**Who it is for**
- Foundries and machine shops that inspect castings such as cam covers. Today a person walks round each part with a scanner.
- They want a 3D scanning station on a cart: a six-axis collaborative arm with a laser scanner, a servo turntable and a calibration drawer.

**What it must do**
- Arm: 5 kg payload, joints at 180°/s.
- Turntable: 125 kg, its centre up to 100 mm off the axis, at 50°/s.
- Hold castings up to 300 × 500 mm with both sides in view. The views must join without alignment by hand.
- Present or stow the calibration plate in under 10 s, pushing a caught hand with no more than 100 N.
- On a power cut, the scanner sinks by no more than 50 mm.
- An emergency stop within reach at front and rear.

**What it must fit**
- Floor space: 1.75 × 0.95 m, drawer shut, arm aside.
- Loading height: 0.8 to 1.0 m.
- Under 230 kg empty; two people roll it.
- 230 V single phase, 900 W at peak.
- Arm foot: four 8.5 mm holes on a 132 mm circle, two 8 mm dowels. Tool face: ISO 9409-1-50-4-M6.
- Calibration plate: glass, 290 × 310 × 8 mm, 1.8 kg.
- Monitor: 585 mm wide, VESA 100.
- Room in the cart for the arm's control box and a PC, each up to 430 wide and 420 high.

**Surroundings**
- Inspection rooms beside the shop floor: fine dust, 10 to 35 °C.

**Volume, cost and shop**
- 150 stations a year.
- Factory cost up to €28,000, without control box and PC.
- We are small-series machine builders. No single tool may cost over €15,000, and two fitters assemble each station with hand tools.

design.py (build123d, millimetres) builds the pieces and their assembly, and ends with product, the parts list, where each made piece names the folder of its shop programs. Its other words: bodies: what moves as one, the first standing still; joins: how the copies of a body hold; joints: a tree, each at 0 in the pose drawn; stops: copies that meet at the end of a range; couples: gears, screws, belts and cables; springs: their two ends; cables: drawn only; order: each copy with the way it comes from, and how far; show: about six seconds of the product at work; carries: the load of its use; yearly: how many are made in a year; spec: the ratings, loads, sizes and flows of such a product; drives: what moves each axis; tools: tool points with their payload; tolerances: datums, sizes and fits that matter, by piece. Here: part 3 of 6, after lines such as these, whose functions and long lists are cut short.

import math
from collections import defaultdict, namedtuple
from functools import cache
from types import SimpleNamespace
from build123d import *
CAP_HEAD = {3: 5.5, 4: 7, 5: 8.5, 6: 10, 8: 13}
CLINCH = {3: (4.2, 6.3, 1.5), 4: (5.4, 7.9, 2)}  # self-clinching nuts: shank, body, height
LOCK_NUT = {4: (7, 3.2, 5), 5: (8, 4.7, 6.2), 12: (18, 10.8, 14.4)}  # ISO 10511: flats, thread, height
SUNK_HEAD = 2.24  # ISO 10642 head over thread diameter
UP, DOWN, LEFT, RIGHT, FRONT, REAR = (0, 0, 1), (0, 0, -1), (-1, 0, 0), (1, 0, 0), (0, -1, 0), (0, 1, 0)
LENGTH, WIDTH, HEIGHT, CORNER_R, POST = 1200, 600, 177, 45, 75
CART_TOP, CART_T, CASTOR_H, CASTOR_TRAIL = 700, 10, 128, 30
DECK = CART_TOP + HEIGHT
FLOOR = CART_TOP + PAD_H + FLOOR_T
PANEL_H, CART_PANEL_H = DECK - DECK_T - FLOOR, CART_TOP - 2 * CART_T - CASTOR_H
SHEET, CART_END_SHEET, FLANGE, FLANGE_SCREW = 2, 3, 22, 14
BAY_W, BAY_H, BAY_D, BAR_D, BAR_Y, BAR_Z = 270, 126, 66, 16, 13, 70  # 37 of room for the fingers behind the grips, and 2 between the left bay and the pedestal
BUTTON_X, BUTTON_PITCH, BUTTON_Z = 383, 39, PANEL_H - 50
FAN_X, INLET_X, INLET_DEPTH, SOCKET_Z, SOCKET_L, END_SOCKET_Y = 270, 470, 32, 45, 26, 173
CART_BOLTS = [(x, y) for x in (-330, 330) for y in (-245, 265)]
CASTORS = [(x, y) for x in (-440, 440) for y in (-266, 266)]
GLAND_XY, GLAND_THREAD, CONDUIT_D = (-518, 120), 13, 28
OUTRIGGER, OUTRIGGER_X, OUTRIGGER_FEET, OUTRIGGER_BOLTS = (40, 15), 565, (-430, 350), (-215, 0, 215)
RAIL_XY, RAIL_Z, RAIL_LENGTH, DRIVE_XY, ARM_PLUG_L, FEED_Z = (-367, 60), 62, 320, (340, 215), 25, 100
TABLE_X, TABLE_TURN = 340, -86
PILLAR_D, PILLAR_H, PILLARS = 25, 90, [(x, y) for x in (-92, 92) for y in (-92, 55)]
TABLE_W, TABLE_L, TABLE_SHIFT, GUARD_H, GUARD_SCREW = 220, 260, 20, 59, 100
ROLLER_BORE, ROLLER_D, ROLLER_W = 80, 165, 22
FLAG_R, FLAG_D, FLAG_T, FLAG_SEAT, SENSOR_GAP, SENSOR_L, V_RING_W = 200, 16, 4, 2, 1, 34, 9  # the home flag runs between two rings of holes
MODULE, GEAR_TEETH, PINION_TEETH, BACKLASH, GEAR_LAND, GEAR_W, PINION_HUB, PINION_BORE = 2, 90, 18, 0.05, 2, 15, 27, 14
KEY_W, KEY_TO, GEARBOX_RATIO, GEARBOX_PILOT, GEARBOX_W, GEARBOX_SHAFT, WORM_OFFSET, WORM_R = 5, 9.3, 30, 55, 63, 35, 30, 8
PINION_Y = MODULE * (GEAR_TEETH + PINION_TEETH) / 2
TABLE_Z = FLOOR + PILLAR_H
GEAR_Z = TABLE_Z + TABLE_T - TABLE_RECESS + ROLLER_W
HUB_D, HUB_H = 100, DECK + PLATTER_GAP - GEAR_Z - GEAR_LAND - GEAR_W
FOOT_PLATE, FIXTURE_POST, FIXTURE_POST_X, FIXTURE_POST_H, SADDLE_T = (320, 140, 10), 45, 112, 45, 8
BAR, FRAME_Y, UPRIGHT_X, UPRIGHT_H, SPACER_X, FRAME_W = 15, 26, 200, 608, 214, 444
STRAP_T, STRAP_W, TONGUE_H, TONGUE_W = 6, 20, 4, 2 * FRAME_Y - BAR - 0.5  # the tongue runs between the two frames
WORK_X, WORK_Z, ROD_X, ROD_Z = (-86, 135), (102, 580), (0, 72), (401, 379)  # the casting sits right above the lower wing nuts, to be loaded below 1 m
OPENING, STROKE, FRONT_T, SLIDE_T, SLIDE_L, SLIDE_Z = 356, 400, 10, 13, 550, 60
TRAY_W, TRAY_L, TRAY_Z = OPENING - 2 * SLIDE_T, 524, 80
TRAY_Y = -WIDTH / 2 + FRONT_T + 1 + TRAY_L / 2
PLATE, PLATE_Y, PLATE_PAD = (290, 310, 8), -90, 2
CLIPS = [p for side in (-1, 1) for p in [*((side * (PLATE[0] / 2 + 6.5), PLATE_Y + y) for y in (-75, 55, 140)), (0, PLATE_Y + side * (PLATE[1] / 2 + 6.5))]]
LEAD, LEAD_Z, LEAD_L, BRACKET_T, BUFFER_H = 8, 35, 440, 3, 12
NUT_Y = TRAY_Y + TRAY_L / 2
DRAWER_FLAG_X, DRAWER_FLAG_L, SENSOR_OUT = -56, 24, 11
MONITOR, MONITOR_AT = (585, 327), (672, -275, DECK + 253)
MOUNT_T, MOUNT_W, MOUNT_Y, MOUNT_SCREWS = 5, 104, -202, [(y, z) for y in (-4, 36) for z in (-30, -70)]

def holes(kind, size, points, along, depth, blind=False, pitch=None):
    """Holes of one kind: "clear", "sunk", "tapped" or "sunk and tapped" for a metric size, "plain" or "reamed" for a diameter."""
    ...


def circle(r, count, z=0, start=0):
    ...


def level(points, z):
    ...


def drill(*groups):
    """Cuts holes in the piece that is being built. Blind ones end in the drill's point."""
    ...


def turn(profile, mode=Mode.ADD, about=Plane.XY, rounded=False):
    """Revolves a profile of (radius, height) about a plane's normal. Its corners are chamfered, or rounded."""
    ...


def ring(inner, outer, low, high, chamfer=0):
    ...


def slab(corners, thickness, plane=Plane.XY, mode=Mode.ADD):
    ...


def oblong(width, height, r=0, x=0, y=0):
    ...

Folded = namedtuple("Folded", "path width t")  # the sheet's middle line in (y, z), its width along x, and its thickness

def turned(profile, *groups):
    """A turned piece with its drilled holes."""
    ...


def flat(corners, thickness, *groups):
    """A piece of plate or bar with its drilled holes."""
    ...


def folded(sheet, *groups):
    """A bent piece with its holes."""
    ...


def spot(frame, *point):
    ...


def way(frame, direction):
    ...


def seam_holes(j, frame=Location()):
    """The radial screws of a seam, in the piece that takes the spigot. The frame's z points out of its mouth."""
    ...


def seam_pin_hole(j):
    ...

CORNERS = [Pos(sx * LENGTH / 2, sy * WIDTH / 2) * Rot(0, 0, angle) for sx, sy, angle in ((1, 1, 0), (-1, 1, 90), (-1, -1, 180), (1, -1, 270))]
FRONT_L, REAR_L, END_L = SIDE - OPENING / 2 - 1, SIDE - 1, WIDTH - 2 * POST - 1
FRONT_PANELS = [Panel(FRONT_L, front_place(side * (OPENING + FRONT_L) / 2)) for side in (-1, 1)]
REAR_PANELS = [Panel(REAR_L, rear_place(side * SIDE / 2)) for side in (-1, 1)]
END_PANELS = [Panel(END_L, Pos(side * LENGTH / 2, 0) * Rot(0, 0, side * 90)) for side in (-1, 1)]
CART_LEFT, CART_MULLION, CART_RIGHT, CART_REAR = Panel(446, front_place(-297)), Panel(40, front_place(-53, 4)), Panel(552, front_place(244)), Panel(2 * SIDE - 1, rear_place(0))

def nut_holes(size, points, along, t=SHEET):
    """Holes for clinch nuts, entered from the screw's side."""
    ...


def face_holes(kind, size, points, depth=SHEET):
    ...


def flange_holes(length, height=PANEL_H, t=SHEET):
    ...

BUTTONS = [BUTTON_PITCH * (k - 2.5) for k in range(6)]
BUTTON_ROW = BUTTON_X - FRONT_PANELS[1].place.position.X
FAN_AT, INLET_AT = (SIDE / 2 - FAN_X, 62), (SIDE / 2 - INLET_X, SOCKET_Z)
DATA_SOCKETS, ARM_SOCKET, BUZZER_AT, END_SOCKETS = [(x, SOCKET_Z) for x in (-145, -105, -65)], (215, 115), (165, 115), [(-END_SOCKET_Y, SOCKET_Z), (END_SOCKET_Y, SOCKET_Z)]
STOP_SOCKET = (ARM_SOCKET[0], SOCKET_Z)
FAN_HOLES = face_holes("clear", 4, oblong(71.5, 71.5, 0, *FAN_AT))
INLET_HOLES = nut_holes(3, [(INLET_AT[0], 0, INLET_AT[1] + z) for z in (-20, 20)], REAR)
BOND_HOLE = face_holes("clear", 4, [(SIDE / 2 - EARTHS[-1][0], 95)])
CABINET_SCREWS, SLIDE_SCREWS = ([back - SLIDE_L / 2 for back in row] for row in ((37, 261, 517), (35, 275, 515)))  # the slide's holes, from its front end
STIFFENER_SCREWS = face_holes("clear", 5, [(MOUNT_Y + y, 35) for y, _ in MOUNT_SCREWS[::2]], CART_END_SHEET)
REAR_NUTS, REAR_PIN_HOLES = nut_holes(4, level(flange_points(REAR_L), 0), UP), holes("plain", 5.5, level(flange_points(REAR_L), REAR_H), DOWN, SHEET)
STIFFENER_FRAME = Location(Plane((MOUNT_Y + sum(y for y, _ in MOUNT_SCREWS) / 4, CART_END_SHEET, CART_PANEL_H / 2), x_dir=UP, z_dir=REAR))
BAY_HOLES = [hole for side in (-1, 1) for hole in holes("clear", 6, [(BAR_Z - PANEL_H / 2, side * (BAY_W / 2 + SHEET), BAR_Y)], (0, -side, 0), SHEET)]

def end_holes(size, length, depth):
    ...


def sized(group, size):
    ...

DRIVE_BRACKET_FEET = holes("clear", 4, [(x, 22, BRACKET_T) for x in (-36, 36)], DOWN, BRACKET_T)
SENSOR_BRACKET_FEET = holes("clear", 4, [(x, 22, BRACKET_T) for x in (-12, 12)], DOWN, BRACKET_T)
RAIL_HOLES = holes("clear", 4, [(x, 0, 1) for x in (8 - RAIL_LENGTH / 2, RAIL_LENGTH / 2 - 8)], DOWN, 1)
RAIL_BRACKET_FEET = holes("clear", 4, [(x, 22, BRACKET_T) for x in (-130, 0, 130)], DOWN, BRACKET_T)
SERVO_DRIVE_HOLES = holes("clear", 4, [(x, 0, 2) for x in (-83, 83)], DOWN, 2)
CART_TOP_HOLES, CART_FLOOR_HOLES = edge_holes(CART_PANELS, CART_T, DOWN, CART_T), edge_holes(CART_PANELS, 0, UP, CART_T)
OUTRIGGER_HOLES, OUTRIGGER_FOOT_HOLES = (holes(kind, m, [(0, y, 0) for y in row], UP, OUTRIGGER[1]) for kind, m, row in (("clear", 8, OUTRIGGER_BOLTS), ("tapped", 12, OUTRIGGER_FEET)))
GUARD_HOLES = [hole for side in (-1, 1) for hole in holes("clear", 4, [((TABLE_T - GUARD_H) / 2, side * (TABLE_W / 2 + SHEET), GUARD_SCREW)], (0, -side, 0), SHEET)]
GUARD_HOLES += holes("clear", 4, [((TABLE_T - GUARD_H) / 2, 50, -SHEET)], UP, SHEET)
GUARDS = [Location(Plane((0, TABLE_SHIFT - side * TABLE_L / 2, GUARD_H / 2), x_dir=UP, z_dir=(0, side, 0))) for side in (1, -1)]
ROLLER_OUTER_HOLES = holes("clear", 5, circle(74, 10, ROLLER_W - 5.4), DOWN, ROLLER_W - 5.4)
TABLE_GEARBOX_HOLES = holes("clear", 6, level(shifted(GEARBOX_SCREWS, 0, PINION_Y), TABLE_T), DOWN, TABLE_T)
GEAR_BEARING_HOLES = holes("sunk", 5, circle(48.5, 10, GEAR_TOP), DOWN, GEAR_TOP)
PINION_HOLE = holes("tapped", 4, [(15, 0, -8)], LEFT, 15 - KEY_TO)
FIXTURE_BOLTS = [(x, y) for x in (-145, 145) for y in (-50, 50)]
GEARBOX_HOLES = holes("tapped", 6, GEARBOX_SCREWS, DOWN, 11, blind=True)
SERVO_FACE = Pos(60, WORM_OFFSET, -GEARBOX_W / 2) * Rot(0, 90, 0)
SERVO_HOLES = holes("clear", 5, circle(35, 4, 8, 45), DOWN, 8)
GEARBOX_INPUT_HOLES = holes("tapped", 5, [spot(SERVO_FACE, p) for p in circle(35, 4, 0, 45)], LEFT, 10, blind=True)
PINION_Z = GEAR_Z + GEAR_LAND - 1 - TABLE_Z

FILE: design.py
def make_gearbox():
    with BuildPart() as piece:
        slab(oblong(81, 97, 10, y=8.5), GEARBOX_W, Plane.XY.offset(-GEARBOX_W))
        slab(oblong(60, 60, 4), 20, Plane(SERVO_FACE).offset(-20))
        turn([(0, 0), (GEARBOX_PILOT / 2 - 0.01, 0), (GEARBOX_PILOT / 2 - 0.01, 2.5, 0.5), (0, 2.5)])
        turn([(0, -56), (9.03, -56), (9.03, -40), (23, -40), (23, -23), (9.03, -23), (9.03, 5), (0, 5)], Mode.SUBTRACT)
        turn([(0, -85), (WORM_R + 0.03, -85), (WORM_R + 0.03, -28), (9.9, -28), (9.9, -4), (25, -4), (25, 0), (0, 0)], Mode.SUBTRACT, Plane(SERVO_FACE))
        drill(GEARBOX_HOLES, GEARBOX_INPUT_HOLES)
    return piece.part


def make_gearbox_shaft():
    """Worm and wheel are drawn without their teeth"""
    with BuildPart() as piece:
        turn(ring(0, WORM_OFFSET - WORM_R - 0.1, -39.95, -23.05))
        turn([(0, -55), (9, -55), (9, PINION_Z - PINION_HUB), (PINION_BORE / 2 - 0.01, PINION_Z - PINION_HUB), (PINION_BORE / 2 - 0.01, GEARBOX_SHAFT, 0.8), (0, GEARBOX_SHAFT)])
        slab(oblong(5, KEY_W - 0.04, x=6.5), 25, Plane.XY.offset(PINION_Z - PINION_HUB + 2))
    return piece.part


def make_servo_motor():
    with BuildPart() as piece:
        slab(oblong(60, 60, 4), 8)
        with BuildSketch():
            RegularPolygon(29.9, 8, major_radius=False, rotation=22.5)
        extrude(amount=82)
        turn([(0, -3), (24.99, -3), (24.99, 82), (27, 82), (27, 104, 3), (0, 104)])
        slab(oblong(22, 12, 2, y=34), 30, Plane.XY.offset(50))
        turn(ring(0, 7.03, -3, 60), Mode.SUBTRACT)
        drill(SERVO_HOLES)
    return piece.part


def make_servo_shaft():
    with BuildPart() as piece:
        turn(ring(0, 7, -27.5, 60, 0.5))
        slab(oblong(4, KEY_W - 0.04, x=6.8), 20, Plane.XY.offset(-26))
    return piece.part


def make_gearbox_input():
    with BuildPart() as piece:
        turn([(0, -85), (WORM_R, -85), (WORM_R, -28), (9.87, -28), (9.87, -5), (7.01, -5), (7.01, -27.5), (0, -27.5)])
        slab(oblong(4, KEY_W, x=6.9), 22.5, Plane.XY.offset(-27.5), Mode.SUBTRACT)
    return piece.part


def make_dust_seal():
    """It is stretched on the hub, and its lip runs on the deck's underside."""
    return turned([(HUB_D / 2 + out, z - V_RING_W) for out, z in ((-1, 0), (5, 0), (5, 6), (1.5, 6.5), (6, 8.3), (6, V_RING_W + 0.3), (-1, 6.8))])


def make_home_flag():
    return turned(ring(0, FLAG_D / 2, 0, FLAG_T))


def make_proximity_sensor():
    return turned([(0, -SENSOR_L), (2.5, -SENSOR_L), (2.5, -30), (4, -30), (4, 0, 0.4), (0, 0)])


# ------------------------------------------------------------------ marker fixture
FOOT_PLATE_OUTLINE = oblong(*FOOT_PLATE[:2], 12)
FOOT_PLATE_HOLES = holes("clear", 6, level(FIXTURE_BOLTS, FOOT_PLATE[2]), DOWN, FOOT_PLATE[2])
FOOT_POST_HOLES = holes("sunk", 8, [(x, 0, 0) for x in (-FIXTURE_POST_X, FIXTURE_POST_X)], UP, FOOT_PLATE[2])
REST_ROD_PORTS = holes("plain", 12, [(x, 0, 0) for x in ROD_X], UP, FOOT_PLATE[2])  # the rods under the casting go in through them
FIXTURE_POST_HOLES = holes("tapped", 8, [(0, 0, 0)], UP, FIXTURE_POST_H)
SADDLE_POST_HOLE = holes("sunk", 8, [(0, 0, SADDLE_T)], DOWN, SADDLE_T)
SADDLE_HOLES = holes("tapped", 5, [(0, y, SADDLE_T) for y in (-FRAME_Y, FRAME_Y)], DOWN, SADDLE_T)
RAIL_UPRIGHT_HOLES = holes("clear", 5, [(x, 0, 0) for x in (-UPRIGHT_X, UPRIGHT_X)], UP, BAR)
RAIL_SADDLE_HOLES = holes("clear", 5, [(x, 0, BAR) for x in (-FIXTURE_POST_X, FIXTURE_POST_X)], DOWN, BAR)
RAIL_SPACER_HOLES = holes("clear", 5, [(x, -BAR / 2, BAR / 2) for x in (-SPACER_X, SPACER_X)], REAR, BAR)
SPACER_D, SPACER_L = 12, 2 * FRAME_Y - BAR
SPACER_PROFILE, SPACER_HOLES, UPRIGHT_HOLES = ring(0, SPACER_D / 2, 0, SPACER_L), end_holes(5, SPACER_L, 12), end_holes(5, UPRIGHT_H, 12)
STRAP_OUTLINE = oblong(STRAP_W, 2 * FRAME_Y + BAR, 3)
STRAP_HOLE, NUT_STRAP_HOLE = (holes(kind, 6, [(0, 0, STRAP_T + TONGUE_H)], DOWN, STRAP_T + TONGUE_H) for kind in ("clear", "tapped"))
STRAP_SCREW_HOLES, STRAP_THREADS = (holes(kind, 4, [(0, y, STRAP_T + TONGUE_H) for y in (-12, 12)], DOWN, STRAP_T + TONGUE_H) for kind in ("clear", "tapped"))


def make_fixture_plate():
    return flat(FOOT_PLATE_OUTLINE, FOOT_PLATE[2], FOOT_PLATE_HOLES, FOOT_POST_HOLES, REST_ROD_PORTS)


def make_fixture_post():
    """45 x 45 slotted profile."""
    edge = FIXTURE_POST / 2
    with BuildPart() as piece:
        with BuildSketch():
            RectangleRounded(FIXTURE_POST, FIXTURE_POST, 3)
            slot = [(edge + 1, 5), (edge - 4, 5), (edge - 4, 10), (edge - 8, 10), (edge - 14, 4)]
            with PolarLocations(0, 4):
                Polygon(*slot, *[(x, -y) for x, y in slot[::-1]], align=None, mode=Mode.SUBTRACT)
            Circle(3.4, mode=Mode.SUBTRACT)
        extrude(amount=FIXTURE_POST_H)
        drill(FIXTURE_POST_HOLES)
    return piece.part


def make_saddle():
    return flat(oblong(50, 2 * FRAME_Y + BAR + 3, 4), SADDLE_T, SADDLE_POST_HOLE, SADDLE_HOLES)


def make_frame_rail():
    return flat(oblong(FRAME_W, BAR), BAR, RAIL_UPRIGHT_HOLES, RAIL_SADDLE_HOLES, RAIL_SPACER_HOLES)


def make_frame_upright():
    return flat(oblong(BAR, BAR), UPRIGHT_H, UPRIGHT_HOLES)


def make_frame_spacer():
    return turned(SPACER_PROFILE, SPACER_HOLES)


def strap(*groups):
    with BuildPart() as piece:
        slab(STRAP_OUTLINE, STRAP_T)
        slab(oblong(STRAP_W, TONGUE_W), STRAP_T + TONGUE_H)
        drill(*groups)
    return piece.part


def make_clamp_strap():
    return strap(STRAP_HOLE, STRAP_SCREW_HOLES)


def make_tapped_strap():
    """It lies inside the frames, so the rod's thrust presses it onto the bars."""
    return strap(NUT_STRAP_HOLE, STRAP_THREADS)


def make_holding_rod():
    return make_cap_screw(6, 140)


def make_rest_rod():
    """Short, so that a key gets in between its head and the foot plate."""
    return make_cap_screw(6, 50)


def make_knob_rod():
    with BuildPart() as piece:
        turn([(0, -130), (3, -130, 0.5), (3, 0), (7, 0), (7, 8), (19, 10), (19, 20, 3), (0, 20)])
        with Locations(*circle(23, 7, 15)):
            Cylinder(7, 20, mode=Mode.SUBTRACT)
    return piece.part


def make_wing_nut():
    with BuildPart() as piece:
        turn([(0, 0), (6, 0), (4.8, 7.8), (0, 7.8)])
        for side in (-1, 1):
            slab([(side * x, z) for x, z in ((4, 1.5), (11.4, 7.2), (15, 13.8), (10.2, 15.6), (4, 7.8))], 2.4, Plane.XZ.offset(-1.2))
        turn(ring(0, 3, 0, 8), Mode.SUBTRACT)
    return piece.part


def make_target():
    return turned(ring(0, 3, 0, 0.3))


def make_workpiece():
    """The cast cam cover that is being inspected."""
    (left, right), (low, high) = WORK_X, WORK_Z

    def rim(inset):
        return [(left - 85 + inset, low + inset, 22), (right - inset, low + inset, 22), (right - inset, high - inset, 22), (left + inset, high - inset, 22), (left + inset, low + 110 - inset, 30), (left - 85 + inset, low + 70 - inset, 16)]

    with BuildPart() as piece:
        slab(rim(8), 56, Plane.XZ.offset(-10))
        fillet(piece.faces().sort_by(Axis.Y)[0].edges(), 12)
        slab(rim(0), 18, Plane.XZ.offset(-10))
        for x in (left + 40, right - 40):
            slab(oblong(8, high - low - 90, 3, x, (low + high) / 2), 54, Plane.XZ)
        slab(rim(13), 50, Plane.XZ.offset(-10), Mode.SUBTRACT)
        for x, k in ((x, k) for x in (left, right) for k in range(4)):  # bolt ears
            ear = Plane((x, 0, low + 150 + 95 * k), z_dir=FRONT)
            turn(ring(0, 9, -10, 8), about=ear)
            turn(ring(0, 3.5, -10, 8), Mode.SUBTRACT, ear)
        for k in range(4):
            well = Plane(((left + right) / 2, 0, low + 105 + 90 * k), z_dir=FRONT)
            turn(ring(0, 22, -10, 56, 1.5), about=well)
            turn(ring(0, 16, -10, 56), Mode.SUBTRACT, well)
    return piece.part


# ------------------------------------------------------------------ drawer
TRAY = Folded([(side * (TRAY_W - SHEET) / 2, z) for side in (-1, 1) for z in (-38, -SHEET / 2)[::-side]], TRAY_L, SHEET)  # x runs toward the rear
TRAY_SLIDE_HOLES = [hole for side in (-1, 1) for hole in holes("clear", 4, [(y - TRAY_Y, side * (TRAY_W / 2 - SHEET), SLIDE_Z - TRAY_Z) for y in SLIDE_SCREWS], (0, side, 0), SHEET)]
TRAY_BRACKET_HOLES = holes("clear", 4, [(side * (TRAY_L / 2 - 22), y) + (0,) for side, span in ((-1, 120), (1, 36)) for y in (-span, span)], DOWN, SHEET)
TRAY_CLIP_HOLES = nut_holes(4, [(y - TRAY_Y, -x, 0) for x, y in CLIPS], DOWN)


def angle(height, width):
    return Folded([(30, BRACKET_T / 2), (BRACKET_T / 2, BRACKET_T / 2), (BRACKET_T / 2, height)], width, BRACKET_T)


DRIVE_BRACKET, NUT_BRACKET, FRONT_BRACKET = angle(LEAD_Z + 24, 100), angle(TRAY_Z - SHEET - LEAD_Z + 16, 100), angle(40, 280)
NUT_Z = TRAY_Z - SHEET - LEAD_Z
STEPPER_HOLES = face_holes("clear", 3, oblong(31, 31, y=LEAD_Z), BRACKET_T)  # NEMA 17
DRIVE_BRACKET_HOLES = face_holes("tapped", 4, [(36, LEAD_Z)], BRACKET_T) + face_holes("reamed", 22, [(0, LEAD_Z)], BRACKET_T)
SENSOR_BRACKET, SENSOR_THREAD = angle(LEAD_Z + 12, 38), holes("tapped", 8, [(0, 0, LEAD_Z)], REAR, BRACKET_T, pitch=1)
DRAWER_FLAG = Folded([(19, SHEET / 2), (SHEET / 2, SHEET / 2), (SHEET / 2, DRAWER_FLAG_L)], 30, SHEET)  # x runs upward
DRAWER_FLAG_HOLES = holes("clear", 4, [(x, 12, SHEET) for x in (-9, 9)], DOWN, SHEET)
NUT_BRACKET_HOLES = (face_holes("tapped", 3, [(x, NUT_Z) for x in (-8, 8)], BRACKET_T)
                     + face_holes("tapped", 4, [(DRAWER_FLAG_X + hole.at.Y, NUT_Z + hole.at.X) for hole in DRAWER_FLAG_HOLES], BRACKET_T))
NUT_BRACKET_NUTS = nut_holes(4, [(x, 22, 0) for x in (-36, 36)], UP, BRACKET_T)
NUT_SEAT = face_holes("plain", 10.4, [(0, NUT_Z)], BRACKET_T)
FRONT_BRACKET_NUTS = nut_holes(4, [(x, 23, 0) for x in (-120, 120)], UP, BRACKET_T)
FRONT_BRACKET_HOLES = holes("clear", 4, [(x, BRACKET_T, 26) for x in (-100, 0, 100)], FRONT, BRACKET_T)
DRAWER_FRONT_HOLES = holes("tapped", 4, [(hole.at.X, TRAY_Z - SHEET - hole.at.Z - PANEL_H / 2, 0) for hole in FRONT_BRACKET_HOLES], UP, 6, blind=True)
CLIP_PROFILE = [(2.25, 0), (6, 0), (6, PLATE_PAD + PLATE[2]), (10, PLATE_PAD + PLATE[2]), (10, 14, 1), (2.25, 14)]


def make_tray():
    return folded(TRAY, TRAY_SLIDE_HOLES, TRAY_BRACKET_HOLES, TRAY_CLIP_HOLES)


def make_drive_bracket():
    return folded(DRIVE_BRACKET, DRIVE_BRACKET_FEET, STEPPER_HOLES, DRIVE_BRACKET_HOLES)


def make_nut_bracket():
    return folded(NUT_BRACKET, NUT_BRACKET_HOLES, NUT_BRACKET_NUTS, NUT_SEAT)


def make_sensor_bracket():
    return folded(SENSOR_BRACKET, SENSOR_BRACKET_FEET, SENSOR_THREAD)


def make_drawer_flag():
    """It runs past the sensors' faces, so only the buffers stop the drawer."""
    return folded(DRAWER_FLAG, DRAWER_FLAG_HOLES)


def make_front_bracket():
    return folded(FRONT_BRACKET, FRONT_BRACKET_NUTS, FRONT_BRACKET_HOLES)


def make_drawer_front():
    return flat(oblong(OPENING - 2, PANEL_H - 2, 1), FRONT_T, DRAWER_FRONT_HOLES)


def make_plate_clip():
    return turned(CLIP_PROFILE)


def make_calibration_plate():
    with BuildPart() as piece:
        slab(oblong(*PLATE[:2], 3), PLATE[2])
        with Locations((0, 0, PLATE[2])), GridLocations(45, 44, 6, 7):
            Cylinder(5, 0.6, mode=Mode.SUBTRACT)
    return piece.part


def make_plate_pad():
    """The clips squeeze it by a third."""
    return turned(ring(0, 10, 0, 1.5 * PLATE_PAD))


# The slide's middle rail is left out, and the nuts at its fixing holes are tapped ribs
OUTER_RAIL_HOLES = holes("tapped", 4, [(0, y, 0) for y in CABINET_SCREWS], RIGHT, 4.5)
INNER_RAIL_HOLES = holes("tapped", 4, [(SLIDE_T, y, 0) for y in SLIDE_SCREWS], LEFT, 4.5)


def slide_rail(half, drilled):
    with BuildPart() as piece:
        slab(half + [(x, -z) for x, z in half[::-1]], SLIDE_L, Plane.XZ.offset(-SLIDE_L / 2))
        drill(drilled)
    return piece.part


def make_slide_outer_rail():
    return slide_rail([(0, 22.5), (11, 22.5), (11, 18), (8, 21), (5, 18), (1.5, 18), (1.5, 4), (4.5, 4)], OUTER_RAIL_HOLES)


def make_slide_inner_rail():
    return slide_rail([(SLIDE_T, 15.9), (8, 20.9), (5.1, 18), (11.5, 14), (11.5, 4), (8.5, 4)], INNER_RAIL_HOLES)


STEPPER_THREADS = holes("tapped", 3, level(oblong(31, 31), 0), DOWN, 5.5, blind=True)
LEAD_NUT_HOLES = holes("clear", 3, [(x, 0, -3.5) for x in (-8, 8)], UP, 3.5)


def make_drawer_motor():
    with BuildPart() as piece:
        slab(oblong(42.3, 42.3, 4), 40, Plane.XY.offset(-40))
        turn(ring(0, 10.98, 0, 2))
        turn(ring(0, 4.03, -36, 2), Mode.SUBTRACT)
        drill(STEPPER_THREADS)
    return piece.part


def make_lead_screw():
    return turned([(0, -36), (4, -36), (4, LEAD_L - 12), (3, LEAD_L - 12), (3, LEAD_L, 0.5), (0, LEAD_L)])


def make_lead_nut():
    return turned([(4, -3.5), (11, -3.5), (11, 0), (5.1, 0), (5.1, 10), (4, 10)], LEAD_NUT_HOLES)


def make_lead_screw_bush():
    return turned([(3.04, -2), (10.6, -2), (11.25, 0), (11.05, 0), (11.05, BRACKET_T), (13, BRACKET_T), (13, BRACKET_T + 3), (3.04, BRACKET_T + 3)])


def make_buffer():
    return turned([(0, -6), (2, -6), (2, 0), (7.5, 0), (7.5, BUFFER_H, 1), (0, BUFFER_H)])


# ------------------------------------------------------------------ monitor
MOUNT_H = PILLAR_H + 2 * MOUNT_T
MOUNT = Folded([(60, -MOUNT_T / 2), (MOUNT_T / 2, -MOUNT_T / 2), (MOUNT_T / 2, MOUNT_T / 2 - MOUNT_H), (85, MOUNT_T / 2 - MOUNT_H)], MOUNT_W, MOUNT_T)  # x runs toward the front
MOUNT_FRAME, MOUNT_STAY = Pos(LENGTH / 2, MOUNT_Y, CART_TOP) * Rot(0, 0, -90), (38, 32)
MOUNT_WALL_HOLES = holes("clear", 5, [(-y, MOUNT_T, z) for y, z in MOUNT_SCREWS], FRONT, MOUNT_T)
MOUNT_STAY_HOLES = holes("clear", 8, level([MOUNT_STAY], 0), DOWN, MOUNT_T) + holes("clear", 8, level([MOUNT_STAY], -MOUNT_H), UP, MOUNT_T)
MOUNT_POST_HOLES = holes("clear", 6, [(x, 26, -MOUNT_T) for x in (-4, 16)], UP, MOUNT_T)
MOUNT_KEY_HOLES = holes("plain", 12, level([hole.at for hole in MOUNT_POST_HOLES], -MOUNT_H), UP, MOUNT_T)
VESA = oblong(100, 100)  # VESA MIS-D 100
MONITOR_FRAME = Pos(MONITOR_AT) * Rot(90, 0, 0)
MONITOR_HOLES = holes("tapped", 4, level(VESA, 0), UP, 9, blind=True)

MONITOR_POST_HOLES = holes("tapped", 6, [spot(MOUNT_FRAME, hole.at.X, hole.at.Y) for hole in MOUNT_POST_HOLES], UP, 14, blind=True)
VESA_HOLES = holes("clear", 4, [spot(MONITOR_FRAME, *p, -4) for p in VESA], FRONT, 4)


def make_monitor_bracket():
    return folded(MOUNT, MOUNT_WALL_HOLES, MOUNT_STAY_HOLES, MOUNT_POST_HOLES, MOUNT_KEY_HOLES)


def make_monitor_post():
    """Its tilt and swivel joints are one solid with it"""
    x, _, z = MONITOR_AT
    side, foot = Plane.XZ.offset(-MOUNT_Y - 12), LENGTH / 2 + 14
    with BuildPart() as piece:
        slab([(foot, CART_TOP), (foot + 24, CART_TOP), (foot + 24, DECK - 50, 20), (x + 33, DECK - 22, 25), (x + 33, z + 25, 8), (x - 5, z + 25, 8), (x - 5, DECK - 4, 10), (foot, DECK - 28, 20)], 36, side)
        slab(oblong(14, 70, 6, x + 14, DECK + 80), 36, side, Mode.SUBTRACT)
        turn(ring(0, 18, MONITOR_AT[1] - MOUNT_Y + 10, -2), about=Plane(MONITOR_FRAME * Pos(14, 0, 0)))
        slab(oblong(118, 118, 9), 4, Plane(MONITOR_FRAME).offset(-4))
        drill(MONITOR_POST_HOLES, VESA_HOLES)
    return piece.part


def make_monitor():
    with BuildPart() as piece:
        for z, width, height, r in ((0, 300, 190, 30), (28, MONITOR[0] - 60, MONITOR[1] - 40, 20)):
            with BuildSketch(Plane.XY.offset(z)):
                RectangleRounded(width, height, r)
        loft()
        slab(oblong(*MONITOR, 4), 14, Plane.XY.offset(28))
        slab(oblong(MONITOR[0] - 14, MONITOR[1] - 22, y=4), 3, Plane.XY.offset(39), Mode.SUBTRACT)
        drill(MONITOR_HOLES)
    return piece.part


def make_monitor_screen():
    return flat(oblong(MONITOR[0] - 17, MONITOR[1] - 25, y=4), 2)


# ------------------------------------------------------------------ controls
def panel_fitting(thread, length, front):
    """A barrel with a thread behind the panel, and its shape in front. A button's plunger is one solid with it"""
    return turned([(0, -length), (thread / 2 - 1, -length), (thread / 2 - 1, -14), (thread / 2, -14), (thread / 2, 0), *front])


def make_push_button():
    return panel_fitting(19, 30, [(12, 0), (12, 2.5, 1.2), (8.5, 2.5), (8.5, 1.5), (8, 1.5), (8, 3, 0.5), (0, 3)])


def make_mode_selector():
    with BuildPart() as piece:
        add(make_push_button())
        slab(oblong(4, 14, 1.5), 9)
    return piece.part


def make_stop_button():
    return panel_fitting(16, 36, [(11, 0), (11, 11), (8, 11), (8, 14), (14, 15), (14, 33, 2), (0, 34)])


def make_panel_socket():
    return panel_fitting(22, SOCKET_L, [(14, 0), (14, 2.5), (11, 2.5), (11, 10, 0.6), (8.5, 10), (8.5, 2), (0, 2)])


def make_inner_plug():
    """Locks on the back of a feed-through socket."""
    return turned([(0, -ARM_PLUG_L), (7, -ARM_PLUG_L), (11.5, -12), (11.5, 4, 0.5), (9.98, 4), (9.98, 0), (0, 0)])


def make_buzzer():
    return panel_fitting(22, 40, [(14.5, 0), (14.5, 12, 3), (0, 12)])


def make_conduit_gland():
    return turned([(CONDUIT_D / 2, -GLAND_THREAD), (20, -GLAND_THREAD), (20, 0), (25, 0), (25, 5, 1), (19, 5), (18, 14), (CONDUIT_D / 2, 14)])


def make_panel_nut(thread):
    with BuildPart() as piece:
        with BuildSketch():
            RegularPolygon(round(thread * 1.15 + 0.6) / 2, 6, major_radius=False)
            Circle(thread / 2, mode=Mode.SUBTRACT)
        extrude(amount=-3)
    return piece.part


FAN_CORNER_HOLES = holes("clear", 4, level(oblong(71.5, 71.5), 0), DOWN, 25)


def make_fan():
    with BuildPart() as piece:
        slab(oblong(80, 80, 4), 25, Plane.XY.offset(-25))
        turn(ring(16, 38, -25, 0), Mode.SUBTRACT)
        with Locations((0, 0, -23.5)), PolarLocations(27, 4):
            Box(26, 4, 3)
        with Locations((0, 0, -11)), PolarLocations(25, 7):
            Box(22, 20, 1.2, rotation=(40, 0, 0))
        drill(FAN_CORNER_HOLES)
    return piece.part


INLET_SCREWS = holes("sunk", 3, [(0, y, 3) for y in (-20, 20)], DOWN, 3)


def make_mains_inlet():
    with BuildPart() as piece:
        slab(oblong(51.5, 31, 2), 3)
        slab(oblong(12, 50, 5), 3)
        slab(oblong(47, 27, 2), INLET_DEPTH, Plane.XY.offset(-INLET_DEPTH))
        slab(oblong(10, 19, 1, x=-16), 6)
        slab(oblong(17, 24, 2, x=12), 16, Plane.XY.offset(-13), Mode.SUBTRACT)
        drill(INLET_SCREWS)
    return piece.part


def make_din_rail():
    half = [(13.5, 0), (13.5, 6.5), (17.5, 6.5), (17.5, 7.5), (12.5, 7.5), (12.5, 1)]  # EN 60715, 35 x 7.5
    with BuildPart() as piece:
        slab(half + [(-y, z) for y, z in half[::-1]], RAIL_LENGTH, Plane.YZ.offset(-RAIL_LENGTH / 2))
        drill(RAIL_HOLES)
    return piece.part


# The rail stands upright, so that toggles, lamps and terminals face the rear panel.
RAIL_BRACKET, RAIL_THREADS = angle(RAIL_Z + 22, RAIL_LENGTH), face_holes("tapped", 4, [(hole.at.X, RAIL_Z) for hole in RAIL_HOLES], BRACKET_T)
RAIL_FRAME = Pos(RAIL_XY) * Pos(0, BRACKET_T, RAIL_Z) * Rot(-90, 0, 0)
RAIL_UNITS = {"Breaker": (135, 18, 82, 72), "Power supply": (104, 40, 90, 104), "Safety relay": (59.5, 45, 99, 110), "PLC": (-27.5, 125, 100, 81), "Stepper driver": (-104.5, 25, 90, 76), "Ethernet switch": (-132, 26, 90, 72),
              "Load breaker": (-153, 12.5, 90, 72)}  # x, width, length, height


def make_rail_bracket():
    return folded(RAIL_BRACKET, RAIL_BRACKET_FEET, RAIL_THREADS)


def make_rail_unit(name):
    _, width, length, height = RAIL_UNITS[name]
    half = [(17.55, 7.5), (17.55, 6.45), (16.8, 6.45), (17.55, 4), (length / 2, 4), (length / 2, height - 22), (length / 2 - 18, height - 22), (length / 2 - 18, height)]
    with BuildPart() as piece:
        slab(half + [(-y, z) for y, z in half[::-1]], width, Plane.YZ.offset(-width / 2))
    return piece.part


def make_servo_drive():
    with BuildPart() as piece:
        slab(oblong(180, 44, 3), 2)
        slab(oblong(150, 44, 2), 100)
        with Locations((0, -20, 55)), GridLocations(12, 1, 11, 1):
            Box(7, 12, 100, mode=Mode.SUBTRACT)
        drill(SERVO_DRIVE_HOLES)
    return piece.part


def make_lock_nut(m):
    flats, hexagon, height = LOCK_NUT[m]
    with BuildPart() as piece:
        with BuildSketch():
            RegularPolygon(flats / 2, 6, major_radius=False)
        extrude(amount=hexagon)
        turn([(0, hexagon), (0.47 * flats, hexagon), (0.4 * flats, height), (0, height)])
        turn(ring(0, m / 2, 0, height), Mode.SUBTRACT)
    return piece.part


def make_clinch_nut(m):
    shank, body, height = CLINCH[m]
    return turned([(m / 2, -0.9), (shank / 2, -0.9), (shank / 2, 0), (body / 2, 0), (body / 2, height), (m / 2, height)])


def make_toothed_washer():
    with BuildPart() as piece:
        turn(ring(2.15, 4, 0, 0.5))
        with PolarLocations(4, 8):
            Box(2, 1, 2, mode=Mode.SUBTRACT)
    return piece.part


def make_earth_lug():
    return flat(oblong(20, 8, 3, x=6), 1, holes("plain", 4.3, [(0, 0, 0)], UP, 1))


def make_keypad():
    with BuildPart() as piece:
        slab(oblong(30, 18, 8.5), 1.5)
        for x, y, r in ((8, 0, 3.5), (-8, 0, 3.5), (0, 4.2, 3), (0, -4.2, 3)):
            turn(ring(0, r, -0.6, 0.5, 0.3), about=Plane((x, y, 0)))
    return piece.part


# ------------------------------------------------------------------ screws and pins
def screw(m, length, head, socket_top, key):
    with BuildPart() as piece:
        turn([(0, -length), (m / 2, -length, m / 10), *head])
        with BuildSketch(Plane.XY.offset(socket_top)):
            RegularPolygon(key / 2, 6, major_radius=False)
        extrude(amount=-0.4 * m, mode=Mode.SUBTRACT)
    return piece.part


def make_cap_screw(m, length):
    return screw(m, length, [(m / 2, 0), (CAP_HEAD[m] / 2, 0), (CAP_HEAD[m] / 2, m, m / 10), (0, m)], m, 0.8 * m)


def make_countersunk_screw(m, length):
    return screw(m, length, [(m / 2, (1 - SUNK_HEAD) * m / 2), (SUNK_HEAD * m / 2, 0), (0, 0)], 0, 0.62 * m)


def make_button_screw(m, length):
    return screw(m, length, [(m / 2, 0), (0.95 * m, 0), (0.95 * m, 0.12 * m), (0.72 * m, 0.38 * m), (0.4 * m, 0.55 * m), (0, 0.55 * m)], 0.55 * m, 0.62 * m)


def make_set_screw(m, length):
    return screw(m, length, [(m / 2, 0), (0, 0)], 0, 0.5 * m)


def make_shell_screw():
    return screw(2.9, 13, [(1.45, 0), (2.8, 0), (2.8, 2.2, 0.8), (0, 2.2)], 2.2, 2)


def make_dowel(d, length):
    return turned(ring(0, d / 2, 0, length, min(0.6, 0.12 * d)))


# ------------------------------------------------------------------ where each copy stands, in the order of assembly
PLACES, BODIES, JOINS, SCREWS = defaultdict(list), defaultdict(list, frame=[]), [], {}
STANDARDS = {"Cap screw": "ISO4762", "Countersunk screw": "ISO10642", "Button screw": "ISO7380", "Set screw": "ISO4026"}


def listed(vector, digits=3):
    return [round(v, digits) for v in Vector(vector)]


def copy_of(piece, body, place):
    PLACES[piece].append(place)
    BODIES[body].append(f"{piece}-{len(PLACES[piece])}")
    return BODIES[body][-1]


class Bench:
    """A subassembly. Places and directions are given in its frame."""

    def __init__(self, name, body, frame=Location()):
        self.name, self.body, self.frame, self.steps = name, body, frame, []

    def step(self, names, side, travel):
        self.steps.append({"put": names, "from": listed(way(self.frame, side), 6), "travel": travel} if side else {"put": names})

    def put_all(self, piece, places, side=None, travel=None, body=None, join=None):
        names = [copy_of(piece, body or self.body, self.frame * place) for place in places]
        self.step(names, side, travel)
        JOINS.extend([name, *join] for name in names if join)
        return names

    def put(self, piece, place=Location(), side=None, travel=None, body=None, join=None):
        return self.put_all(piece, [place], side, travel, body, join)[0]

    def unit(self, parts, side=None, travel=None):
        """The parts of one bought unit, each as (piece, body, place)."""
        names = [copy_of(piece, body, self.frame * place) for piece, body, place in parts]
        self.step(names, side, travel)
        return names

    def screw(self, kind, length, group, place=Location(), body=None, via=None, lift=50):
        """A screw in each hole of a group, with thread lock unless it has a lock nut or toothed washer. Where something stands in line with them, they are brought there from the side "via"."""
        piece = f"{kind} M{group[0].size}x{length}"
        SCREWS[piece] = {"bought": f"{STANDARDS[kind]} M{group[0].size}x{length}", "finish": "zinc steel" if group[0].size < 5 else "blackened steel"}
        sides = defaultdict(list)
        for hole in group:
            sides[tuple(listed(-way(place, hole.along), 6))].append(place * Location(Plane(hole.at, z_dir=-hole.along)))
        for side, places in sides.items():
            self.put_all(piece, places, side, length + 4, body)
            if via:
                self.steps[-1] = {"put": self.steps[-1]["put"], "path": [listed(way(self.frame, side) * (length + lift)), listed(way(self.frame, via) * 650)]}

    def nuts(self, piece, group, place=Location(), behind=0, join=None):
        """A nut on the far side of each hole."""
        sides = defaultdict(list)
        for hole in group:
            sides[tuple(listed(way(place, hole.along), 6))].append(place * Location(Plane(hole.at, z_dir=hole.along)) * up(hole.depth + behind))
        for side, places in sides.items():
            self.put_all(piece, places, side, 30, join=join)

    def sheet(self, piece, group, place=Location(), side=None, travel=None):
        """A sheet-metal piece, which comes with its clinch nuts pressed in."""
        press = Bench(f"{piece.lower()} {len(PLACES[piece]) + 1} with nuts", self.body, self.frame * place)
        name = press.put(piece)
        for m, (shank, *_) in CLINCH.items():
            press.nuts(f"Clinch nut M{m}", sized(group, shank), join=(name, "press"))
        for step in press.steps[1:]:
            out = Vector(step.pop("from")) * step.pop("travel")
            step["path"] = [listed(out), listed(way(press.frame, REAR) * 40)] if any(hole.along.dot(group[0].along) < 0 for hole in group) else [listed(2 * out)]
        self.take(press, side, travel)
        return name

    def take(self, other, side=None, travel=None):
        self.steps.append({"group": other.name, "steps": other.steps})
        self.step(["@" + other.name], side, travel)

    def seam(self, j, place, body):
        """The radial screws of a seam, and the rubber band that is stretched over them."""
        self.screw("Countersunk screw", j.seam_screw, seam_holes(j), place, body)
        self.steps.append({"put": [copy_of(f"{j.name} seam band", body, self.frame * place)], "in_place": "opened"})

    def dowels(self, d, length, group, seat, place=Location(), body=None, proud=0):
        """A dowel pressed into each hole of a group."""
        SCREWS[f"Dowel {d}x{length}"] = {"bought": f"ISO2338 {d}x{length}"}
        for hole in group:
            self.put(f"Dowel {d}x{length}", place * Location(Plane(hole.at, z_dir=hole.along)) * up(-proud), tuple(-way(place, hole.along)), length + 4, body, (seat, "press"))

    def seam_pin(self, j, spigot, place, body):
        self.dowels(*j.seam_pin, seam_pin_hole(j), spigot, place, body, j.branch_r - 1.5 - j.spigot_r)

    def fitting(self, piece, thread, places, grip):
        """Buttons and sockets, each with its nut behind the panel."""
        side = way(places[0], UP)
        self.put_all(piece, places, tuple(side), 45)
        self.put_all(f"Panel nut M{thread}", [place * Pos(0, 0, -grip) for place in places], tuple(-side), 80)


def up(z):
    return Pos(0, 0, z)


def on_face(x, z, out=0):
    """A place on a panel's outer face, with z pointing out."""
    return Pos(x, -out, z) * Rot(90, 0, 0)


def build_cart():
    cart, low = Bench("cart", "frame"), up(CASTOR_H + CART_T)
    cart.put("Cart floor", up(CASTOR_H))
    cart.put_all("Cart post", [low * corner for corner in CORNERS], UP, 20)
    for piece, panels in (("Cart left panel", [CART_LEFT]), ("Cart mullion", [CART_MULLION]), ("Cart right panel", [CART_RIGHT]), ("Cart rear panel", [CART_REAR]), ("Cart end panel", END_PANELS)):
        for panel in panels:
            cart.sheet(piece, flange_holes(panel.length, CART_PANEL_H, CART_END_SHEET if panels is END_PANELS else SHEET), low * panel.place, UP, CART_PANEL_H + 10)
    cart.screw("Countersunk screw", 25, sized(CART_FLOOR_HOLES, 6), up(CASTOR_H))
    cart.screw("Countersunk screw", 16, sized(CART_FLOOR_HOLES, 4), up(CASTOR_H))
    for x, y in CASTORS:
        place = Pos(x, y, CASTOR_H) * Rot(0, 0, 0 if x > 0 else 180)
        cart.unit([("Castor fork", "frame", place), ("Castor wheel", "frame", place * Pos(CASTOR_TRAIL, 0, 50 - CASTOR_H) * Rot(90, 0, 0))], DOWN, 30)
    cart.put_all("Lock nut M12", [low * Pos(p) for p in CASTORS], UP, CART_PANEL_H + 10)
    for x in (-OUTRIGGER_X, OUTRIGGER_X):
        bar = Pos(x, 0, CASTOR_H - OUTRIGGER[1])
        cart.put("Outrigger", bar, DOWN, 130)
        cart.screw("Cap screw", 25, OUTRIGGER_HOLES, bar)
        cart.put_all("Levelling foot", [Pos(x, y) for y in OUTRIGGER_FEET], DOWN, 50)
        cart.nuts("Lock nut M12", OUTRIGGER_FOOT_HOLES, bar)
    end = low * END_PANELS[1].place
    cart.put("Mast stiffener", end * STIFFENER_FRAME, LEFT, 60)
    cart.screw("Cap screw", 16, STIFFENER_SCREWS, end)
    cart.nuts("Lock nut M5", STIFFENER_SCREWS, end, CART_END_SHEET)
    cart.put("Cart top", up(CART_TOP - CART_T), UP, 20)
    cart.screw("Countersunk screw", 25, sized(CART_TOP_HOLES, 6), up(CART_TOP - CART_T))
    cart.screw("Countersunk screw", 16, sized(CART_TOP_HOLES, 4), up(CART_TOP - CART_T))
    cart.put_all("Base pad", [Pos(x, y, CART_TOP) for x, y in CART_BOLTS], UP, 20)
    return cart


TABLE = Pos(TABLE_X, 0) * Rot(0, 0, TABLE_TURN)
GEARBOX = Pos(TABLE_X, PINION_Y, TABLE_Z)
PINION_TURN = -90 + 180 / PINION_TEETH + (90 - TABLE_TURN) * GEAR_TEETH / PINION_TEETH


def build_table_drive():
    drive, plate, bearing = Bench("turntable drive", "frame"), Pos(TABLE_X, 0, TABLE_Z), up(GEAR_Z - ROLLER_W)
    shaft, servo = GEARBOX * Rot(0, 0, PINION_TURN), GEARBOX * SERVO_FACE
    drive.put("Table plate", plate)
    drive.unit([("Table bearing outer ring", "frame", Pos(TABLE_X, 0) * bearing), ("Table bearing inner ring", "platter", TABLE * bearing)], UP, 20)
    drive.screw("Cap screw", 25, ROLLER_OUTER_HOLES, Pos(TABLE_X, 0) * bearing)
    drive.unit([("Gearbox", "frame", GEARBOX), ("Gearbox shaft", "pinion", shaft), ("Gearbox input", "servo rotor", servo)], DOWN, 70)
    drive.screw("Cap screw", 20, TABLE_GEARBOX_HOLES, plate)
    drive.unit([("Servo motor", "frame", servo), ("Servo shaft", "servo rotor", servo)], RIGHT, 120)
    drive.screw("Cap screw", 16, SERVO_HOLES, servo)
    drive.put("Pinion", shaft * up(PINION_Z), UP, 40, "pinion")
    drive.screw("Set screw", 6, PINION_HOLE, shaft * up(PINION_Z), "pinion")
    drive.put("Table gear", TABLE * up(GEAR_Z), UP, 40, "platter")
    drive.screw("Countersunk screw", 30, GEAR_BEARING_HOLES, TABLE * up(GEAR_Z), "platter")
    for place in GUARDS:
        drive.put("Gear guard", plate * place, tuple(way(place, DOWN)), TABLE_L / 2 + 10)
        drive.screw("Button screw", 8, GUARD_HOLES, plate * place)
    return drive


LEAD_AXIS = up(FLOOR + LEAD_Z) * Rot(90, 0, 0)  # z points to the front


def build_drawer():
    drawer = Bench("drawer", "drawer", Pos(0, -STROKE, FLOOR))
    tray, under = Pos(0, TRAY_Y, TRAY_Z) * Rot(0, 0, 90), TRAY_Z - SHEET
    front_bracket, nut = Pos(0, FRONT_T - WIDTH / 2, under) * Rot(0, 180, 0), Pos(0, NUT_Y, LEAD_Z) * Rot(90, 0, 0)
    pan = drawer.sheet("Tray", TRAY_CLIP_HOLES, tray)
    for side in (-1, 1):
        rail = Pos(side * OPENING / 2, 0, SLIDE_Z) * Rot(0, 90 + side * 90, 0)
        drawer.unit([("Slide outer rail", "frame", Pos(0, STROKE) * rail), ("Slide inner rail", "drawer", rail)], (side, 0, 0), 20)
    drawer.screw("Button screw", 6, TRAY_SLIDE_HOLES, tray)
    drawer.sheet("Front bracket", FRONT_BRACKET_NUTS, front_bracket, DOWN, 50)
    drawer.sheet("Nut bracket", NUT_BRACKET_NUTS, Pos(0, NUT_Y, under) * Rot(180, 0, 0), DOWN, 50)
    drawer.screw("Button screw", 8, TRAY_BRACKET_HOLES, tray)
    drawer.put("Drawer front", Pos(0, FRONT_T - WIDTH / 2, PANEL_H / 2) * Rot(90, 0, 0), FRONT, 20)
    drawer.screw("Button screw", 8, FRONT_BRACKET_HOLES, front_bracket)
    drawer.put("Lead nut", nut, REAR, 20)
    drawer.screw("Cap screw", 8, LEAD_NUT_HOLES, nut)
    flag = Location(Plane((DRAWER_FLAG_X, NUT_Y, LEAD_Z), x_dir=UP, z_dir=REAR))
    drawer.put("Drawer flag", flag, REAR, 20)
    drawer.screw("Button screw", 6, DRAWER_FLAG_HOLES, flag)
    drawer.put_all("Plate pad", [Pos(x, PLATE_Y + y, TRAY_Z) for x, y in ((-125, 135), (125, 135), (0, -135))], UP, 80, join=(pan, "glue"))
    drawer.put("Calibration plate", Pos(0, PLATE_Y, TRAY_Z + PLATE_PAD), UP, 80)
    drawer.put_all("Plate clip", [Pos(x, y, TRAY_Z) for x, y in CLIPS], UP, 80)
    drawer.screw("Cap screw", 20, holes("clear", 4, level(CLIPS, TRAY_Z + 14), DOWN, 14))
    return drawer


def build_drive_bracket(name, place):
    bracket = Bench(name, "frame", up(FLOOR) * place)
    plate = bracket.put("Drive bracket")
    bracket.put("Buffer", on_face(36, LEAD_Z), FRONT, 20)
    return bracket, plate


def build_drawer_sensor(name, place):
    sensor = Bench(name, "frame", up(FLOOR) * place)
    sensor.put("Sensor bracket")
    sensor.put("Proximity sensor", on_face(0, LEAD_Z, SENSOR_OUT), FRONT, 40)
    sensor.put("Panel nut M8", on_face(0, LEAD_Z, -BRACKET_T), REAR, 40)
    return sensor


def build_end_panel(name, panel, uses):
    end = Bench(name, "frame", up(FLOOR) * panel.place)
    bay = Location(Plane((0, SHEET, PANEL_H / 2), x_dir=UP, z_dir=REAR))
    sheet = end.sheet("End panel", flange_holes(END_L))
    end.put("Handle bay", bay, REAR, 30, join=(sheet, "weld"))  # spot welds
    handle = Bench(name + " handle", "frame", end.frame * Pos(-BAY_W / 2, SHEET + BAR_Y, BAR_Z) * Rot(0, 90, 0))
    bar = handle.put("Handle bar")
    handle.put("Handle grip", up(BAY_W / 2 - 100), DOWN, 130, join=(bar, "press"))
    handle.put("Handle grip", up(BAY_W / 2 + 10), UP, 130, join=(bar, "press"))
    end.take(handle, FRONT, 60)
    end.screw("Cap screw", 12, BAY_HOLES, bay)
    for use, at in zip(uses, END_SOCKETS):
        end.fitting(f"{use} socket", 22, [on_face(*at)], SHEET)
    return end


def build_rear_panel():
    """It goes on last, with the arm's supply and stop leads plugged in, and comes off again for service."""
    rear = Bench("rear panel", "frame", up(FLOOR) * REAR_PANELS[0].place)
    rear.sheet("Rear panel", REAR_NUTS)
    rear.fitting("Buzzer", 22, [on_face(*BUZZER_AT)], SHEET)
    for use, at in (("Arm", ARM_SOCKET), ("Stop", STOP_SOCKET)):
        rear.fitting(f"{use} socket", 22, [on_face(*at)], SHEET)
        rear.put(f"{use} plug", on_face(*at, -SOCKET_L), REAR, 30, join=(f"{use} socket-1", "press"))
    return rear


def build_panels():
    """The side panels with their buttons and sockets."""
    buttons = Bench("button panel", "frame", up(FLOOR) * FRONT_PANELS[1].place)
    buttons.sheet("Button panel", flange_holes(FRONT_L))
    buttons.put("Button plate", on_face(BUTTON_ROW, BUTTON_Z), FRONT, 20)
    for piece, row in (("Mode selector", BUTTONS[:1]), ("Push button", BUTTONS[1:])):
        buttons.fitting(piece, 19, [on_face(BUTTON_ROW + x, BUTTON_Z, 1) for x in row], SHEET + 1)
    inlet = Bench("inlet panel", "frame", up(FLOOR) * REAR_PANELS[1].place)
    inlet.sheet("Inlet panel", flange_holes(REAR_L) + INLET_HOLES)
    for use, at in zip(("Ethernet", "USB", "Video"), DATA_SOCKETS):
        inlet.fitting(f"{use} socket", 22, [on_face(*at)], SHEET)
    inlet.put("Mains inlet", on_face(*INLET_AT), FRONT, 60)
    inlet.screw("Countersunk screw", 8, INLET_SCREWS, on_face(*INLET_AT))
    bond = on_face(BOND_HOLE[0].at.X, BOND_HOLE[0].at.Z, -SHEET) * Rot(180, 0, 90)
    inlet.screw("Button screw", 10, BOND_HOLE)
    inlet.put("Toothed washer", bond, REAR, 30)
    inlet.put("Earth lug", bond * up(0.5), REAR, 30)
    inlet.nuts("Lock nut M4", BOND_HOLE, behind=1.5)
    inlet.put("Fan", on_face(*FAN_AT, -SHEET), REAR, 50)
    inlet.screw("Button screw", 35, FAN_HOLES)
    inlet.nuts("Lock nut M4", FAN_HOLES, behind=25)
    return [buttons, inlet, build_end_panel("left end", END_PANELS[0], ("Accessory", "Accessory")), build_end_panel("right end", END_PANELS[1], ("Accessory", "Video"))]
